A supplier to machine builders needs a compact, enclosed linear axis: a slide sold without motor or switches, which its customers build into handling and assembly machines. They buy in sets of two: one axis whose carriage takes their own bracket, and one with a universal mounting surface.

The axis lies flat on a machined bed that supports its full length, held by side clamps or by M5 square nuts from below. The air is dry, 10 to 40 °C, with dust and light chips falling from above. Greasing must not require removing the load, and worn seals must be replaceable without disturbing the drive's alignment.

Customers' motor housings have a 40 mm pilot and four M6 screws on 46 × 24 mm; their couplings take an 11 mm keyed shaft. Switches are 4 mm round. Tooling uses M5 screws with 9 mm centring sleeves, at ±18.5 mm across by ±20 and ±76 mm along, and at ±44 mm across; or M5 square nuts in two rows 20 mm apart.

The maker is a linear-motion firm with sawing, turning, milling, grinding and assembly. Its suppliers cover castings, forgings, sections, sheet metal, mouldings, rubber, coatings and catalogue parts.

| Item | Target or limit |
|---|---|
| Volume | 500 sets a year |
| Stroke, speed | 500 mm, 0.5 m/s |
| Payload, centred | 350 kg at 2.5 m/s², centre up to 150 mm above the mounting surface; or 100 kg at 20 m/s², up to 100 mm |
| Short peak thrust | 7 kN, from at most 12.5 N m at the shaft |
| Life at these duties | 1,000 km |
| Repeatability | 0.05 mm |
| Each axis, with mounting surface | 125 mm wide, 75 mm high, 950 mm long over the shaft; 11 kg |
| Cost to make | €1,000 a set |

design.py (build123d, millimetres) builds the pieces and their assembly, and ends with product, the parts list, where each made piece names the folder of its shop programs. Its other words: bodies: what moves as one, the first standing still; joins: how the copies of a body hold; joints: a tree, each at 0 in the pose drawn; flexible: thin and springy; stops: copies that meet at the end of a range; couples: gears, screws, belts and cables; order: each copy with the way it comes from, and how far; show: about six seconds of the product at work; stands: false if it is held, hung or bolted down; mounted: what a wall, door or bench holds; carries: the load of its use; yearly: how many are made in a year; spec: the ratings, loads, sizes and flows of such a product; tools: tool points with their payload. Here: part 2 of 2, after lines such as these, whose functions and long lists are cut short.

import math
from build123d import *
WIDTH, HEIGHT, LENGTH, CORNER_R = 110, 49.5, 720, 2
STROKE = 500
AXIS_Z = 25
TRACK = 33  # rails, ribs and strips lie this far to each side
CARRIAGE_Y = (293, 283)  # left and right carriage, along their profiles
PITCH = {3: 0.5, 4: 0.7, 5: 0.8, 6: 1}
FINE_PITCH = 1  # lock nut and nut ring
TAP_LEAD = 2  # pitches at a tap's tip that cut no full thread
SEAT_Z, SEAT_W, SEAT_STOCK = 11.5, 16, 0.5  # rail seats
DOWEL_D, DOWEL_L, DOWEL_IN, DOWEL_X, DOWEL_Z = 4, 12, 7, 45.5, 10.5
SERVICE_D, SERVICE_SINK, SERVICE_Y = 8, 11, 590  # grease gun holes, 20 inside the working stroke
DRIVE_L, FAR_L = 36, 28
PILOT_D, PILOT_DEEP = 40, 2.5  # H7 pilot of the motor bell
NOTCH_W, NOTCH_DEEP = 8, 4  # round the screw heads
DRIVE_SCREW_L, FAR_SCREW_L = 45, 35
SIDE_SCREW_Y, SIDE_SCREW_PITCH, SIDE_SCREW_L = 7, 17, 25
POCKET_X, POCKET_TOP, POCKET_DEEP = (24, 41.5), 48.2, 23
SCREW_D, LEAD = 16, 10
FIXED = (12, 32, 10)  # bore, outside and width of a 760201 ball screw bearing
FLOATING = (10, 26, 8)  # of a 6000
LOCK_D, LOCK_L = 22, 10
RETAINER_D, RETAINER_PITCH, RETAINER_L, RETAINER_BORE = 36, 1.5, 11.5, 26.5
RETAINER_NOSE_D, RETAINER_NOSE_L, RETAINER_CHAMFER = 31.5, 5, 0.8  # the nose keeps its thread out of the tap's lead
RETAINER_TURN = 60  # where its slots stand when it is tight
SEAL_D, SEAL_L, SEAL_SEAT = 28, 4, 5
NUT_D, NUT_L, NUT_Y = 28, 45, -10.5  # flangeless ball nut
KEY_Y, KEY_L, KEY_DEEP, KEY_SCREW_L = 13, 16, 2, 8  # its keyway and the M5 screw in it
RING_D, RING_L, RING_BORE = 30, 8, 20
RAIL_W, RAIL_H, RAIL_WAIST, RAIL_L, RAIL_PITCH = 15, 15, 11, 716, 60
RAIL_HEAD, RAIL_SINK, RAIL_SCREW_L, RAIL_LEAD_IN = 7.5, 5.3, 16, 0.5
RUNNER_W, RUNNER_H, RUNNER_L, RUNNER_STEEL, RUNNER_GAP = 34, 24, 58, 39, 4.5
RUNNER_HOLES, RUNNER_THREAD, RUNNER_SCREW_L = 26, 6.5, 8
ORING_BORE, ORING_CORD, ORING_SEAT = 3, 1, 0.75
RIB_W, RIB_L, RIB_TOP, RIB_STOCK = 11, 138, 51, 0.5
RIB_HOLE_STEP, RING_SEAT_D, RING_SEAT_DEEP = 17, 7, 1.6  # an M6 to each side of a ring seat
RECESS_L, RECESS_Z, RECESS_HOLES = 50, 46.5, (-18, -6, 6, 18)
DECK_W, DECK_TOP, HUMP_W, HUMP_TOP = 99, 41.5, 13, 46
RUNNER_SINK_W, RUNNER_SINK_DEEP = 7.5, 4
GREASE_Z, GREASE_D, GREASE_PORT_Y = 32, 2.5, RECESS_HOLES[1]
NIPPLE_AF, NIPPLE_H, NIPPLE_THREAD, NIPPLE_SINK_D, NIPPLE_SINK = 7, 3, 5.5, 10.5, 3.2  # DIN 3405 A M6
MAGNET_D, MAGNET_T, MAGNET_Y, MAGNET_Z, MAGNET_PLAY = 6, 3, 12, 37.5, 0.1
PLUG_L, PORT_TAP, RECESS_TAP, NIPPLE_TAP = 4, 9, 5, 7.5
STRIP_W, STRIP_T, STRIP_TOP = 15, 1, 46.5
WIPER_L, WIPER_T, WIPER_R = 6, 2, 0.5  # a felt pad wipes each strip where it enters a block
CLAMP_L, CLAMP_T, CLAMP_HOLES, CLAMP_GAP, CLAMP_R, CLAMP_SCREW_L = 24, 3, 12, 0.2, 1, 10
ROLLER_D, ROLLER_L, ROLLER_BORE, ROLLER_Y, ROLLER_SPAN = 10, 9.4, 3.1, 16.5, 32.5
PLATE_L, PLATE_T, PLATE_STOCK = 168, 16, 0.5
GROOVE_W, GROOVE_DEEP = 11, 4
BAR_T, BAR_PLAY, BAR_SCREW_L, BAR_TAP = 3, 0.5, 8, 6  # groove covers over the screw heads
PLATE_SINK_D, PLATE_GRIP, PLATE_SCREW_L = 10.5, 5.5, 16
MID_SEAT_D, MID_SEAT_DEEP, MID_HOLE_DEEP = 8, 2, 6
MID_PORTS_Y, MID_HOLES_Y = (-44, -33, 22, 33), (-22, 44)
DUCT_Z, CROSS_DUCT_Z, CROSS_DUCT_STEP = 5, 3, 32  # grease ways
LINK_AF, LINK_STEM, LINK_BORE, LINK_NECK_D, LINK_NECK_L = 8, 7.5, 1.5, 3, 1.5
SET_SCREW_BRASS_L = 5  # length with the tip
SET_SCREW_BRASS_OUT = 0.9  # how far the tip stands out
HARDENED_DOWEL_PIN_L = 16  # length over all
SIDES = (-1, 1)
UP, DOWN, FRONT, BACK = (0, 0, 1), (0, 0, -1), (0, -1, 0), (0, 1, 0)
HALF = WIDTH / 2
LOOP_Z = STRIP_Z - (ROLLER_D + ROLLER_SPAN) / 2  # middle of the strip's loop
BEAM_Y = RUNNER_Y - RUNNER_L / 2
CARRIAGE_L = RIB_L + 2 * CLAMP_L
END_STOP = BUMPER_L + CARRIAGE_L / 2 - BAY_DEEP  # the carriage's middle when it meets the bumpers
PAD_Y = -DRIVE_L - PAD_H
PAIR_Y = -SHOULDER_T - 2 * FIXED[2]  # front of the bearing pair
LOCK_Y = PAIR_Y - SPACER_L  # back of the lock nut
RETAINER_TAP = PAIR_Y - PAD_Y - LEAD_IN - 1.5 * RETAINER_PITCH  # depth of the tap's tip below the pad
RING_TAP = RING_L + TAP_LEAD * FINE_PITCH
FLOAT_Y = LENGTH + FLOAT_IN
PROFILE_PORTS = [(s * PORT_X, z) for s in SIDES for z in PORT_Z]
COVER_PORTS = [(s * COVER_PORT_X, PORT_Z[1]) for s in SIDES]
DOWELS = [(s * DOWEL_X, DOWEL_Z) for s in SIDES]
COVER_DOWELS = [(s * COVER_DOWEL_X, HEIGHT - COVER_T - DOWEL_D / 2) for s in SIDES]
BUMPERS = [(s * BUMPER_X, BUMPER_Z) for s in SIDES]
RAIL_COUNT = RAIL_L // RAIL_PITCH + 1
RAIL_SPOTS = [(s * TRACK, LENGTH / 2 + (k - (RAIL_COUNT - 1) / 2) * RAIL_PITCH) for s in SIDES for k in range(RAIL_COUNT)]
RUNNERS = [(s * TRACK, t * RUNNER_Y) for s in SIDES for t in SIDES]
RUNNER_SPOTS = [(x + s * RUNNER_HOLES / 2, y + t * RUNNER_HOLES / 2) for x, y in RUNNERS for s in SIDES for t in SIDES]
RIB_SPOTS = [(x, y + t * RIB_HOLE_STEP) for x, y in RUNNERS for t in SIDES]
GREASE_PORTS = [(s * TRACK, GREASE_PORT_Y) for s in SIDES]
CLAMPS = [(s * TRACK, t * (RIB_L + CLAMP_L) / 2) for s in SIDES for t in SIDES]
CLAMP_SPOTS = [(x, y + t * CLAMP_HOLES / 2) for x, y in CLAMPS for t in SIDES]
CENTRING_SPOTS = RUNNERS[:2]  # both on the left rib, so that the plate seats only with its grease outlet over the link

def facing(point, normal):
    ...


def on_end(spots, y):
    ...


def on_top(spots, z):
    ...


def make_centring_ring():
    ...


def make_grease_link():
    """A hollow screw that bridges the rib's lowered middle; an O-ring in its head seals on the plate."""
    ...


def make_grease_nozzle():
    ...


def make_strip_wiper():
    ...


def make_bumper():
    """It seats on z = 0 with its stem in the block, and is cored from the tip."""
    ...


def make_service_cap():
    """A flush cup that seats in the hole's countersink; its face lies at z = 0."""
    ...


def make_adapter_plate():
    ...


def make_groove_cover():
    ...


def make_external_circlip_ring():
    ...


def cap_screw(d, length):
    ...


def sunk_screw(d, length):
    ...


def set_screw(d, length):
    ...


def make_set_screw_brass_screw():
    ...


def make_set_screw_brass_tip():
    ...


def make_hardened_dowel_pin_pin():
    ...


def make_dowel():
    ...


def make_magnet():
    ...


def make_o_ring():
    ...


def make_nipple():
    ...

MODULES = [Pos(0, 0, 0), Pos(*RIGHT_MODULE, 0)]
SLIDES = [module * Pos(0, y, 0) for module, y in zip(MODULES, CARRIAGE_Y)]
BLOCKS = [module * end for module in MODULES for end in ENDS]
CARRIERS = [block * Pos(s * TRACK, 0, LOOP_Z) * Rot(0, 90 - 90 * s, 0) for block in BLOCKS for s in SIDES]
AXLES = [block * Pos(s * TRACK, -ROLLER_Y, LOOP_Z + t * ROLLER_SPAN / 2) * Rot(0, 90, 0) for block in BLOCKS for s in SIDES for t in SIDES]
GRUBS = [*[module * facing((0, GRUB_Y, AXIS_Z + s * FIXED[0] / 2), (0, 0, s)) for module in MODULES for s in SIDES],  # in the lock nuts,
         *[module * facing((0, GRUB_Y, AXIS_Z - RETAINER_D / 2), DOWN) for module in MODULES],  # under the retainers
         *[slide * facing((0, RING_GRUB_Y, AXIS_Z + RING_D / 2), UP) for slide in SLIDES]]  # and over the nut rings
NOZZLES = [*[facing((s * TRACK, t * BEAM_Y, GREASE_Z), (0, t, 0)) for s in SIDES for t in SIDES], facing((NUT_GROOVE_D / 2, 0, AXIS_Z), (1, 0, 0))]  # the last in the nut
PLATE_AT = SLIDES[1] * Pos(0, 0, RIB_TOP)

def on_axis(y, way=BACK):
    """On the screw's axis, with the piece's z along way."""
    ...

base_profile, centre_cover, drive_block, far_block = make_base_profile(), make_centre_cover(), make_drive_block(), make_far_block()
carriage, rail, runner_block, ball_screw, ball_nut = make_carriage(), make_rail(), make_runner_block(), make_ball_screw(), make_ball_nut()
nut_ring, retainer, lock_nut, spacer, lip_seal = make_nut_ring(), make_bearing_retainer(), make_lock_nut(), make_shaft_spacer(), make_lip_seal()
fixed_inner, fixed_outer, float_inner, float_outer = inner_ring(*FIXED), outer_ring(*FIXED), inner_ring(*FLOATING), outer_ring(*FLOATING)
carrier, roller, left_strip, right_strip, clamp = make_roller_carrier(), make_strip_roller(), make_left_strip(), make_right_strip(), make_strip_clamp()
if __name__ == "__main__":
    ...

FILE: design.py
    bumper, cap, magnet, o_ring, nipple = make_bumper(), make_service_cap(), make_magnet(), make_o_ring(), make_nipple()
    circlip, grub, grub_tip = make_external_circlip_ring(), make_set_screw_brass_screw(), make_set_screw_brass_tip()
    plate, groove_cover, centring_ring, link = make_adapter_plate(), make_groove_cover(), make_centring_ring(), make_grease_link()
    nozzle, wiper = make_grease_nozzle(), make_strip_wiper()
    dowel, roller_pin, plug, key_screw = make_dowel(), make_hardened_dowel_pin_pin(), set_screw(4, PLUG_L), set_screw(5, KEY_SCREW_L)
    rail_screw, runner_screw, plate_screw = cap_screw(4, RAIL_SCREW_L), cap_screw(4, RUNNER_SCREW_L), cap_screw(6, PLATE_SCREW_L)
    drive_screw, far_screw = cap_screw(4, DRIVE_SCREW_L), cap_screw(4, FAR_SCREW_L)
    side_screw, clamp_screw, bar_screw = sunk_screw(4, SIDE_SCREW_L), sunk_screw(3, CLAMP_SCREW_L), sunk_screw(3, BAR_SCREW_L)
    bar_z = PLATE_T - GROOVE_DEEP

    assembly = Compound(children=[
        *[m * base_profile for m in MODULES],  # Base profile
        *[m * centre_cover for m in MODULES],  # Centre cover
        *[b * drive_block for b in BLOCKS[::2]],  # Drive block
        *[b * far_block for b in BLOCKS[1::2]],  # Far block
        *[b * facing(p, FRONT) * dowel for b in BLOCKS for p in on_end(DOWELS, DOWEL_IN)],  # Dowel
        *[b * facing(p, BACK) * dowel for b in BLOCKS for p in on_end(COVER_DOWELS, -DOWEL_IN)],  # Cover dowel
        *[b * facing(p, FRONT) * drive_screw for b in BLOCKS[::2] for p in on_end(PROFILE_PORTS + COVER_PORTS, NOTCH_DEEP - DRIVE_L)],  # Drive block screw
        *[b * facing(p, FRONT) * far_screw for b in BLOCKS[1::2] for p in on_end(PROFILE_PORTS + COVER_PORTS, NOTCH_DEEP - FAR_L)],  # Far block screw
        *[b * facing(p, BACK) * bumper for b in BLOCKS for p in on_end(BUMPERS, 0)],  # Bumper
        *[m * facing((s * HALF, SERVICE_Y, GREASE_Z), (s, 0, 0)) * cap for m in MODULES for s in SIDES],  # Service cap
        *[m * Pos(s * TRACK, LENGTH / 2, SEAT_Z) * rail for m in MODULES for s in SIDES],  # Rail
        *[m * Pos(p) * rail_screw for m in MODULES for p in on_top(RAIL_SPOTS, SEAT_Z + RAIL_H - RAIL_SINK)],  # Rail screw
        *[m * on_axis(0) * ball_screw for m in MODULES],  # Ball screw
        *[m * on_axis(PAIR_Y + k * FIXED[2]) * fixed_inner for m in MODULES for k in (1, 0)],  # Fixed bearing inner ring
        *[m * on_axis(PAIR_Y + k * FIXED[2]) * fixed_outer for m in MODULES for k in (1, 0)],  # Fixed bearing outer ring
        *[m * on_axis(PAIR_Y, FRONT) * spacer for m in MODULES],  # Shaft spacer
        *[m * on_axis(LOCK_Y, FRONT) * lock_nut for m in MODULES],  # Lock nut
        *[place * grub for place in GRUBS],  # Locking grub
        *[place * grub_tip for place in GRUBS],  # Grub tip
        *[m * on_axis(PAIR_Y, FRONT) * Rot(0, 0, RETAINER_TURN) * retainer for m in MODULES],  # Bearing retainer
        *[m * on_axis(PAIR_Y - RETAINER_L + SEAL_SEAT, FRONT) * lip_seal for m in MODULES],  # Lip seal
        *[m * on_axis(FLOAT_Y) * float_inner for m in MODULES],  # Floating bearing inner ring
        *[m * on_axis(FLOAT_Y) * float_outer for m in MODULES],  # Floating bearing outer ring
        *[m * on_axis(FLOAT_Y + FLOATING[2]) * circlip for m in MODULES],  # Circlip
        *[c * carriage for c in SLIDES],  # Carriage
        *[c * Pos(x, y, SEAT_Z) * Rot(0, 0, 180 * (y < 0)) * runner_block for c in SLIDES for x, y in RUNNERS],  # Runner block
        *[c * Pos(p) * runner_screw for c in SLIDES for p in on_top(RUNNER_SPOTS, DECK_TOP - RUNNER_SINK_DEEP)],  # Runner screw
        *[c * facing((x, math.copysign(BEAM_Y + ORING_SEAT / 2, y), GREASE_Z), BACK) * o_ring for c in SLIDES for x, y in RUNNERS],  # O-ring
        *[c * on_axis(0) * ball_nut for c in SLIDES],  # Ball nut
        *[c * place * nozzle for c in SLIDES for place in NOZZLES],  # Grease nozzle
        *[c * on_axis(NUT_Y, FRONT) * nut_ring for c in SLIDES],  # Nut ring
        *[c * Pos(0, KEY_Y, AXIS_Z + NUT_D / 2 - KEY_DEEP + KEY_SCREW_L) * key_screw for c in SLIDES],  # Key screw
        *[c * facing((s * (DECK_W / 2 - NIPPLE_SINK), 0, GREASE_Z), (s, 0, 0)) * nipple for c in SLIDES for s in SIDES],  # Grease nipple
        *[c * facing((s * (DECK_W / 2 - MAGNET_T), s * MAGNET_Y, MAGNET_Z), (s, 0, 0)) * magnet for c in SLIDES for s in SIDES],  # Switch magnet
        *[c * Pos(p) * plug for c, ports in zip(SLIDES, (GREASE_PORTS, GREASE_PORTS[1:])) for p in on_top(ports, RECESS_Z)],  # Rib plug
        *[place * carrier for place in CARRIERS],  # Roller carrier
        *[b * facing((s * HALF, -SIDE_SCREW_Y, LOOP_Z + t * SIDE_SCREW_PITCH / 2), (s, 0, 0)) * side_screw for b in BLOCKS for s in SIDES for t in SIDES],  # Carrier screw
        *[axle * roller for axle in AXLES],  # Strip roller
        *[axle * Pos(0, 0, -HARDENED_DOWEL_PIN_L / 2) * roller_pin for axle in AXLES],  # Roller pin
        *[b * Pos(s * TRACK, -WIPER_L / 2, POCKET_TOP - WIPER_T) * wiper for b in BLOCKS for s in SIDES],  # Strip wiper
        *[MODULES[0] * Pos(s * TRACK, 0, 0) * left_strip for s in SIDES],  # Left sealing strip
        *[MODULES[1] * Pos(s * TRACK, 0, 0) * right_strip for s in SIDES],  # Right sealing strip
        *[c * Pos(p) * clamp for c in SLIDES for p in on_top(CLAMPS, STRIP_TOP)],  # Strip clamp
        *[c * Pos(p) * clamp_screw for c in SLIDES for p in on_top(CLAMP_SPOTS, STRIP_TOP + CLAMP_T)],  # Clamp screw
        PLATE_AT * plate,  # Adapter plate-1
        *[PLATE_AT * Pos(p) * plate_screw for p in on_top(RIB_SPOTS, PLATE_GRIP)],  # Plate screw
        *[PLATE_AT * Pos(p) * centring_ring for p in on_top(CENTRING_SPOTS, -RING_SEAT_DEEP)],  # Centring ring
        *[PLATE_AT * Pos(s * TRACK, 0, bar_z) * groove_cover for s in SIDES],  # Groove cover
        *[PLATE_AT * Pos(s * TRACK, 0, bar_z + BAR_T) * bar_screw for s in SIDES],  # Groove cover screw
        *[PLATE_AT * facing((0, t * PLATE_L / 2, DUCT_Z), (0, t, 0)) * nipple for t in SIDES],  # Grease nipple
        *[PLATE_AT * Pos(0, y, PLATE_T - MID_SEAT_DEEP) * plug for y in MID_PORTS_Y],  # Plate plug
        PLATE_AT * facing((-HALF, GREASE_PORT_Y, CROSS_DUCT_Z), (-1, 0, 0)) * plug,  # Plate plug-5
        SLIDES[1] * Pos(-TRACK, GREASE_PORT_Y, RECESS_Z) * link,  # Grease link-1
        PLATE_AT * Pos(-TRACK, GREASE_PORT_Y, -ORING_SEAT / 2) * o_ring,  # O-ring-9
    ])


def copies(name, count=1, k=0):
    """The k-th set of so many copies."""
    return [f"{name}-{k * count + n + 1}" for n in range(count)]


def members(counts, k=0):
    return [copy for name, count in counts.items() for copy in copies(name, count, k)]


def grub_with_tip(k):
    return members({"Locking grub": 1, "Grub tip": 1}, k)


def put(parts, way, travel):
    return {"put": parts, "from": list(way), "travel": travel}


def thread(male, d, pitch, start, end):
    return {"male": male, "d": d, "pitch": pitch, "from": list(start), "to": list(end)}


def made(folder, material, finish, **more):
    return {"folder": folder, "material": material, "finish": finish, **more}


def black(size):
    return {"bought": size, "finish": "blackened steel"}


def point(place):
    return [round(v, 2) for v in place.position]


def end_block_steps(block, k):
    """Block k gets its bumpers, the cover's dowels and its wipers."""
    inward = (0, 1 - 2 * (k % 2), 0)
    return [{"put": [block]}, put(copies("Bumper", 2, k), inward, 10), put(copies("Cover dowel", 2, k), inward, 15), put(copies("Strip wiper", 2, k), DOWN, HEIGHT)]


def carrier_steps(k):
    """The roller carriers of block k go up into their pockets, in front of the strips that hang out there."""
    steps = []
    for n, s in enumerate(SIDES, 2 * k):
        out, inward = (s * (1 - 2 * (k % 2)), 0, 0), (0, 1 - 2 * (k % 2), 0)
        steps += [{"group": f"roller carrier {n + 1}", "steps": [{"put": copies("Roller carrier", 1, n)}, put(copies("Strip roller", 2, n), (0, -inward[1], 0), 15), put(copies("Roller pin", 2, n), out, 20)]},
                  put([f"@roller carrier {n + 1}"], DOWN, HEIGHT), put(copies("Carrier screw", 2, n), out, 30)]
    return steps


def module_steps(m, side):
    one = lambda name: copies(name, 1, m)
    two_sides = lambda name, travel: [put([copy], (s, 0, 0), travel) for copy, s in zip(copies(name, 2, m), SIDES)]
    drive_screws, far_screws = copies("Drive block screw", 6, m), copies("Far block screw", 6, m)
    plugs = ["Rib plug-3"] if m else copies("Rib plug", 2)
    slide = [{"put": one("Carriage")}, *two_sides("Switch magnet", 8), *two_sides("Grease nipple", 15), put(plugs, UP, 15)]
    *block_nozzles, nut_nozzle = copies("Grease nozzle", len(NOZZLES), m)
    for n, ((x, y), nozzle) in enumerate(zip(RUNNERS, block_nozzles), 4 * m):
        way = BACK if y > 0 else FRONT
        slide += [put([nozzle], way, CARRIAGE_L / 2), {"group": f"runner block {n + 1}", "steps": [{"put": copies("Runner block", 1, n)}, put(copies("O-ring", 1, n), (0, -way[1], 0), 5)]},
                  put([f"@runner block {n + 1}"], way, CARRIAGE_L / 2), put(copies("Runner screw", 4, n), UP, 25)]
    run_back = {copy: [0, STROKE / 2, 0] for copy in members(ON_GUIDES, m) + block_nozzles + plugs}
    master_screws, second_screws = (copies("Rail screw", RAIL_COUNT, 2 * m + k) for k in (0, 1))
    covered = [copy for copy, (x, y) in zip(second_screws, RAIL_SPOTS) if abs(y - CARRIAGE_Y[m]) < END_STOP + RAIL_HEAD]
    pair = [put(copies("Fixed bearing inner ring", 1, n) + copies("Fixed bearing outer ring", 1, n), FRONT, 45) for n in (2 * m, 2 * m + 1)]
    return [
        put(one("Base profile"), UP, 100) if m else {"put": one("Base profile")},
        put(copies("Dowel", 2, 2 * m), FRONT, 15), put(copies("Dowel", 2, 2 * m + 1), BACK, 15),
        # The left rail is screwed against its shoulder. The right one lies loose until the carriage is on,
        # and each of its screws is then driven right beside the carriage, which is run along to set the gauge.
        put(copies("Rail", 1, 2 * m), FRONT, LENGTH + 20), put(master_screws, UP, 50), put(copies("Rail", 1, 2 * m + 1), FRONT, LENGTH + 20),
        {"group": f"{side} carriage", "steps": slide}, put([f"@{side} carriage"], FRONT, LENGTH + 40),
        put([copy for copy in second_screws if copy not in covered], UP, 50), put(covered, UP, 50) | {"aside": run_back},
        {"group": f"{side} ball screw", "steps": [{"put": one("Ball screw") + one("Ball nut")}, put([nut_nozzle], (1, 0, 0), 10)]}, put([f"@{side} ball screw"], FRONT, LENGTH + 40),
        put(one("Key screw"), UP, 15), put(one("Nut ring"), FRONT, LENGTH), put(grub_with_tip(6 + m), UP, 10),
        {"group": f"{side} drive end", "steps": end_block_steps(*one("Drive block"), 2 * m) + pair}, put([f"@{side} drive end"], FRONT, 100), put(drive_screws[:4], FRONT, 50),
        put(one("Shaft spacer"), FRONT, 60),
        {"group": f"{side} lock nut", "steps": [{"put": one("Lock nut")}, *[put(grub_with_tip(n), (0, 0, s), 10) for n, s in enumerate(SIDES, 2 * m)]]},
        put([f"@{side} lock nut"], FRONT, 60), put(one("Bearing retainer"), FRONT, 60), put(grub_with_tip(4 + m), DOWN, 10), put(one("Lip seal"), FRONT, 60),
        put(one("Floating bearing inner ring") + one("Floating bearing outer ring"), BACK, 20), put(one("Circlip"), BACK, 10),
        {"group": f"{side} far end", "steps": end_block_steps(*one("Far block"), 2 * m + 1)}, put([f"@{side} far end"], BACK, 40), put(far_screws[:4], BACK, 40),
        # So far the blocks' screws are finger-tight. The carriage is run up to each block in turn, so that the nut centres it; the block is held level and screwed tight at 3 N m.
        put(one("Centre cover"), UP, 20), put(drive_screws[4:], FRONT, 50), put(far_screws[4:], BACK, 40),
        # Each end of a strip goes up through its empty pocket and along the top grooves. The carriers follow, and the strip's middle is pressed into the groove underneath.
        {"put": copies(f"{side.title()} sealing strip", 2), "in_place": "threaded"}, *carrier_steps(2 * m), *carrier_steps(2 * m + 1),
        # The front end is clamped first. The back end is held down by a thumb while the carriage is eased toward it, and is clamped at the working tension.
        put(copies("Strip clamp", 4, m), UP, 15), put(copies("Clamp screw", 8, m), UP, 20), *two_sides("Service cap", 10),
    ]


PLATE_STEPS = [
    put(["Grease link-1"], UP, 15), put(["O-ring-9"], UP, 10), put(copies("Centring ring", 2), UP, 10),
    {"group": "plate", "steps": [{"put": ["Adapter plate-1"]}, put(["Grease nipple-5"], FRONT, 15), put(["Grease nipple-6"], BACK, 15), put(copies("Plate plug", 4), UP, 15), put(["Plate plug-5"], (-1, 0, 0), 10)]},
    put(["@plate"], UP, 30), put(copies("Plate screw", 8), UP, 30), put(copies("Groove cover", 2), UP, 10), put(copies("Groove cover screw", 2), UP, 15),
]

HANDS = ("left", "right")
ON_GUIDES = {"Carriage": 1, "Runner block": 4, "Runner screw": 16, "O-ring": 4, "Grease nipple": 2, "Switch magnet": 2}
ON_CARRIAGE = ON_GUIDES | {"Ball nut": 1, "Nut ring": 1, "Key screw": 1, "Grease nozzle": len(NOZZLES), "Strip clamp": 4, "Clamp screw": 8}
ON_SCREW = {"Ball screw": 1, "Fixed bearing inner ring": 2, "Shaft spacer": 1, "Lock nut": 1, "Locking grub": 2, "Grub tip": 2, "Floating bearing inner ring": 1, "Circlip": 1}
ON_PLATE = {"Adapter plate": 1, "Plate screw": 8, "Centring ring": 2, "Groove cover": 2, "Groove cover screw": 2, "Plate plug": 5, "Grease link": 1}
TRAVEL = [[END_STOP - y, LENGTH - END_STOP - y] for y in CARRIAGE_Y]
# Duty, estimated. In lasting work screw and guides stay under a fifth of their ratings: 2160 N of thrust (1250 km), and 1975 N on a block with the pitching moment.
# That allows the full payload at 2.5 m/s2 with its centre up to 180 above the plate, or 100 kg at 20 m/s2 with its centre up to 120 above.
PAYLOAD = 350  # kg, lying flat
THRUST, GUIDE_LOAD = 7000, 7900  # N: the short peak at the input torque, as in an emergency stop; and a fifth of the four blocks' rating
INPUT_TORQUE = 12.5  # N m, peak
OVERRUN = (LENGTH - STROKE) / 2 - END_STOP  # from each end of the working stroke to the bumpers; a stop from 0.5 m/s takes 11.3, with 10 ms to react


def pose(*travels):
    return {f"{side} slide": travel for side, travel in zip(HANDS, travels)}


bodies = {"frame": copies("Base profile", 2)}
joints, couples, stops, joins = [], [], [], []
for m, side in enumerate(HANDS):
    bodies[f"{side} carriage"] = members(ON_CARRIAGE, m) + grub_with_tip(6 + m) + (members(ON_PLATE) + ["Rib plug-3", "O-ring-9", "Grease nipple-5", "Grease nipple-6"] if m else copies("Rib plug", 2))
    bodies[f"{side} screw"] = members(ON_SCREW, m)
    joints += [{"name": f"{side} slide", "type": "slide", "on": "frame", "moves": f"{side} carriage", "at": point(SLIDES[m] * on_axis(0)), "axis": list(BACK), "range": TRAVEL[m]},
               {"name": f"{side} shaft", "type": "hinge", "on": "frame", "moves": f"{side} screw", "at": point(MODULES[m] * on_axis(PAIR_Y + FIXED[2])), "axis": list(BACK)}]
    couples += [{"follows": f"{side} shaft", "drive": f"{side} slide", "ratio": -360 / LEAD, "between": [f"Ball screw-{m + 1}", f"Ball nut-{m + 1}"], "unit": True}]
    stops += [{"joint": f"{side} slide", "at": at, "between": [f"Carriage-{m + 1}", f"Bumper-{4 * m + 2 * end + 1}"]} for end, at in enumerate(TRAVEL[m])]
    joins += [[copy, f"Base profile-{m + 1}", "press"] for copy in members({"Dowel": 4, "Service cap": 2}, m)]
    joins += [[copy, f"{block}-{m + 1}", "press"] for end, block in enumerate(("Drive block", "Far block")) for copy in members({"Bumper": 2, "Cover dowel": 2}, 2 * m + end)]
    joins += [[copy, f"{block}-{m + 1}", "glue"] for end, block in enumerate(("Drive block", "Far block")) for copy in copies("Strip wiper", 2, 2 * m + end)]
    joins += [[copy, f"{seat}-{m + 1}", "press"] for copy, seat in zip(copies("Grease nozzle", len(NOZZLES), m), ["Carriage"] * len(RUNNERS) + ["Ball nut"])]
    joins += [[copy, f"Carriage-{m + 1}", "glue"] for copy in copies("Switch magnet", 2, m)]
    joins += [[f"Lip seal-{m + 1}", f"Bearing retainer-{m + 1}", "press"], [f"Floating bearing inner ring-{m + 1}", f"Ball screw-{m + 1}", "press"],
              [f"Circlip-{m + 1}", f"Ball screw-{m + 1}", "snap"]]
for n, axle in enumerate(AXLES, 1):
    bodies[f"roller {n}"] = [f"Strip roller-{n}"]
    joints += [{"name": f"roller {n}", "type": "hinge", "on": "frame", "moves": f"roller {n}", "at": point(axle), "axis": [1, 0, 0]}]
    joins += [[f"Roller pin-{n}", f"Roller carrier-{(n + 1) // 2}", "press"]]
# Each strip is an open belt with both ends clamped to a rib: it circulates as the carriage travels, and turns its four rollers
for m, side in enumerate(HANDS):
    for k, s in enumerate(SIDES):
        first, *others = [n for n, axle in enumerate(AXLES, 1) if round(axle.position.X - MODULES[m].position.X) == s * TRACK]
        strip = f"{side.title()} sealing strip-{k + 1}"
        couples += [{"follows": f"roller {first}", "drive": f"{side} slide", "ratio": round(-360 / (math.pi * (ROLLER_D + STRIP_T)), 2),
                     "between": [f"Strip roller-{first}", copies("Strip clamp", 4, m)[2 * k]], "belt": strip}]
        couples += [{"follows": f"roller {n}", "drive": f"roller {first}", "ratio": 1, "between": [f"Strip roller-{n}", f"Strip roller-{first}"], "belt": strip} for n in others]

BALL_SCREW = "ball screw and flangeless nut 16 x 10, class 7, ends machined, 10.8 kN"
# The pair is ground as a set, and has its preload when both stacks of rings are clamped solid
ANGULAR = "angular contact ball screw bearing 760201 2RS DB, 12 x 32 x 10, 60 deg, matched pair back to back, preloaded, 11.6 kN"
GRUB = "set screw with brass tip M4 x 5, socket 2"
LOAD_FACES = ("Carriage-1", "Adapter plate-1")
SILVER, BLACK = "anodised aluminium", "black anodised"

product = {
    "name": "Compact ball-screw modules 110, without and with adapter plate",
    "yearly": 500,
    "pieces": {
        "Base profile": made("base_profile", "aluminium 6063-T6", SILVER),
        "Centre cover": made("centre_cover", "aluminium 6061-T6", SILVER),
        "Drive block": made("drive_block", "aluminium 6061-T6", BLACK, threads=[thread(False, RETAINER_D, RETAINER_PITCH, (0, PAD_Y + PILOT_DEEP, AXIS_Z), (0, PAD_Y + RETAINER_TAP - TAP_LEAD * RETAINER_PITCH, AXIS_Z))]),
        "Far block": made("far_block", "aluminium 6061-T6", BLACK),
        "Carriage": made("carriage", "aluminium 6061-T6", SILVER, threads=[thread(False, RING_D, FINE_PITCH, (0, -BEAM_Y, AXIS_Z), (0, RING_TAP - TAP_LEAD * FINE_PITCH - BEAM_Y, AXIS_Z)),
                                                                        thread(False, 4, PITCH[4], (*GREASE_PORTS[0], RECESS_Z), (*GREASE_PORTS[0], RECESS_Z - PORT_TAP))]),
        "Nut ring": made("nut_ring", "free-cutting steel 11SMnPb30", "blackened steel", threads=[thread(True, RING_D, FINE_PITCH, (0, 0, 0), (0, 0, RING_L))]),
        "Bearing retainer": made("bearing_retainer", "free-cutting steel 11SMnPb30", "zinc steel", threads=[thread(True, RETAINER_D, RETAINER_PITCH, (0, 0, RETAINER_NOSE_L + RETAINER_CHAMFER), (0, 0, RETAINER_L))]),
        "Lock nut": made("lock_nut", "steel C45", "nickel", threads=[thread(False, FIXED[0], FINE_PITCH, (0, 0, 0), (0, 0, LOCK_L))]),
        "Shaft spacer": made("shaft_spacer", "steel C45", "ground steel"),
        "Roller carrier": made("roller_carrier", "aluminium 6061-T6", "aluminium"),
        "Strip roller": made("strip_roller", "acetal (POM)", "white plastic"),
        # The strips are antistatic polyurethane belting with a polyester ply
        "Left sealing strip": made("left_strip", "rubber", "#e2e3e6 plastic", flexible=True),
        "Right sealing strip": made("right_strip", "rubber", "#e2e3e6 plastic", flexible=True),
        "Strip clamp": made("strip_clamp", "aluminium 5052-H32", "#f2f4f4 anodised"),
        "Strip wiper": made("strip_wiper", "felt", "black felt"),
        "Grease nozzle": made("grease_nozzle", "brass C360", "brass"),
        "Bumper": made("bumper", "TPU", "#b5452a plastic"),
        "Service cap": made("service_cap", "TPE", "#c6c9ce plastic"),
        "Adapter plate": made("adapter_plate", "aluminium 6063-T6", BLACK),
        "Groove cover": made("groove_cover", "aluminium 6063-T6", BLACK),
        "Centring ring": made("centring_ring", "free-cutting steel 11SMnPb30", "blackened steel"),
        "Grease link": made("grease_link", "brass C360", "brass", threads=[thread(True, 4, PITCH[4], (0, 0, -LINK_STEM), (0, 0, -LINK_NECK_L))]),
        "Rail": {"bought": f"profile rail 15, ground, {RAIL_L} long", "material": "bearing steel", "finish": "ground steel", "grams": 1040},
        "Runner block": {"bought": "ball runner block 15, low, preloaded, 9.9 kN", "material": "bearing steel", "finish": "grey steel", "grams": 150,
                         "threads": [thread(False, 4, PITCH[4], (s * RUNNER_HOLES / 2, t * RUNNER_HOLES / 2, RUNNER_H), (s * RUNNER_HOLES / 2, t * RUNNER_HOLES / 2, RUNNER_H - RUNNER_THREAD)) for s in SIDES for t in SIDES]},
        "Ball screw": {"bought": BALL_SCREW, "material": "bearing steel", "finish": "bright steel", "grams": 1080,
                       "threads": [thread(True, SCREW_D, LEAD, (0, 0, 0), (0, 0, FLOAT_Y)), thread(True, FIXED[0], FINE_PITCH, (0, 0, LOCK_Y - LOCK_L - 1), (0, 0, PAIR_Y - 0.5))]},
        "Ball nut": {"bought": BALL_SCREW, "material": "bearing steel", "finish": "grey steel", "grams": 135, "threads": [thread(False, SCREW_D, LEAD, (0, 0, NUT_Y + 1), (0, 0, NUT_Y + NUT_L - 1))]},
        "Fixed bearing inner ring": {"bought": ANGULAR, "material": "bearing steel", "finish": "ground steel", "grams": 11},
        "Fixed bearing outer ring": {"bought": ANGULAR, "material": "bearing steel", "finish": "ground steel", "grams": 26},
        "Floating bearing inner ring": {"bought": "BEARING 6000"},
        "Floating bearing outer ring": {"bought": "BEARING 6000"},
        "Lip seal": {"bought": f"lip sealing ring G {LOCK_D} x {SEAL_D} x {SEAL_L}, NBR", "material": "rubber NBR", "finish": "black rubber", "grams": 1.8},
        "Circlip": {"bought": "shaft circlip DIN 471 10 x 1, groove 9.6 x 1.1", "material": "spring steel", "finish": "blackened spring steel", "grams": 0.427, "flexible": True},
        "Locking grub": {"bought": GRUB, "material": "steel, 45H", "finish": "black steel", "grams": 0.25, "threads": [thread(True, 4, PITCH[4], (0, 0, SET_SCREW_BRASS_OUT), (0, 0, SET_SCREW_BRASS_L))]},
        "Grub tip": {"bought": GRUB, "material": "brass", "finish": "brass", "grams": 0.046},
        "Grease nipple": {"bought": "funnel grease nipple M6, DIN 3405 A", "material": "zinc steel", "finish": "zinc steel", "grams": 2, "threads": [thread(True, 6, PITCH[6], (0, 0, -NIPPLE_THREAD), (0, 0, 0))]},
        "Switch magnet": {"bought": f"MAGNET {MAGNET_D}x{MAGNET_T}"},
        "O-ring": {"bought": f"ORING {ORING_BORE}x{ORING_CORD}", "material": "rubber NBR"},
        "Dowel": {"bought": f"ISO2338 {DOWEL_D}x{DOWEL_L}"},
        "Cover dowel": {"bought": f"ISO2338 {DOWEL_D}x{DOWEL_L}"},
        "Roller pin": {"bought": "hardened dowel pin 3 m6 x 16, steel, ISO 8734", "material": "hardened steel, 60 HRC", "finish": "ground steel", "grams": 0.9},
        "Drive block screw": black(f"ISO4762 M4x{DRIVE_SCREW_L}"),
        "Far block screw": black(f"ISO4762 M4x{FAR_SCREW_L}"),
        "Rail screw": black(f"ISO4762 M4x{RAIL_SCREW_L}"),
        "Runner screw": black(f"ISO4762 M4x{RUNNER_SCREW_L}"),
        "Plate screw": black(f"ISO4762 M6x{PLATE_SCREW_L}"),
        "Carrier screw": black(f"ISO10642 M4x{SIDE_SCREW_L}"),
        "Groove cover screw": black(f"ISO10642 M3x{BAR_SCREW_L}"),
        "Clamp screw": {"bought": f"ISO10642 M3x{CLAMP_SCREW_L}", "finish": "zinc steel"},
        "Key screw": black(f"ISO4026 M5x{KEY_SCREW_L}"),
        "Rib plug": black(f"ISO4026 M4x{PLUG_L}"),
        "Plate plug": black(f"ISO4026 M4x{PLUG_L}"),
    },
    "bodies": bodies,
    # Plugs, nipples and the link also have thread sealant, and clamp screws and key screws thread lock; neither is listed as a join
    "joins": joins,
    "joints": joints,
    "stops": stops,
    "couples": couples,
    # The modules are sold as bare axes: motor, encoder, brake and switches are the buyer's, so there are no drives and no cables.
    # The screws run back under load, and the buyer's motor holds the carriage.
    "tools": [{"on": "Carriage-1", "at": point(SLIDES[0] * Pos(0, 0, RIB_TOP)), "payload_kg": PAYLOAD}, {"on": "Adapter plate-1", "at": point(PLATE_AT * Pos(0, 0, PLATE_T)), "payload_kg": PAYLOAD}],
    "order": module_steps(0, "left") + module_steps(1, "right") + PLATE_STEPS,
    "show": [{"move": pose(TRAVEL[0][1] - OVERRUN, TRAVEL[1][0] + OVERRUN), "seconds": 1.5},
             {"move": pose(TRAVEL[0][0] + OVERRUN, TRAVEL[1][1] - OVERRUN), "seconds": 2.5},
             {"move": pose(0, 0), "seconds": 2}],
    "carries": [{"on": [copy], "newtons": GUIDE_LOAD} for copy in LOAD_FACES],
    "stands": False,  # each module is clamped by its side grooves or bolted by its base slots
    "mounted": copies("Base profile", 2),
    "spec": {"grams": 2 * 8600 + 700, "loads": [{"joint": f"{side} shaft", "newton_metres": INPUT_TORQUE} for side in HANDS]
             + [{"on": copy, "newtons": THRUST, "way": list(BACK)} for copy in LOAD_FACES]},
}
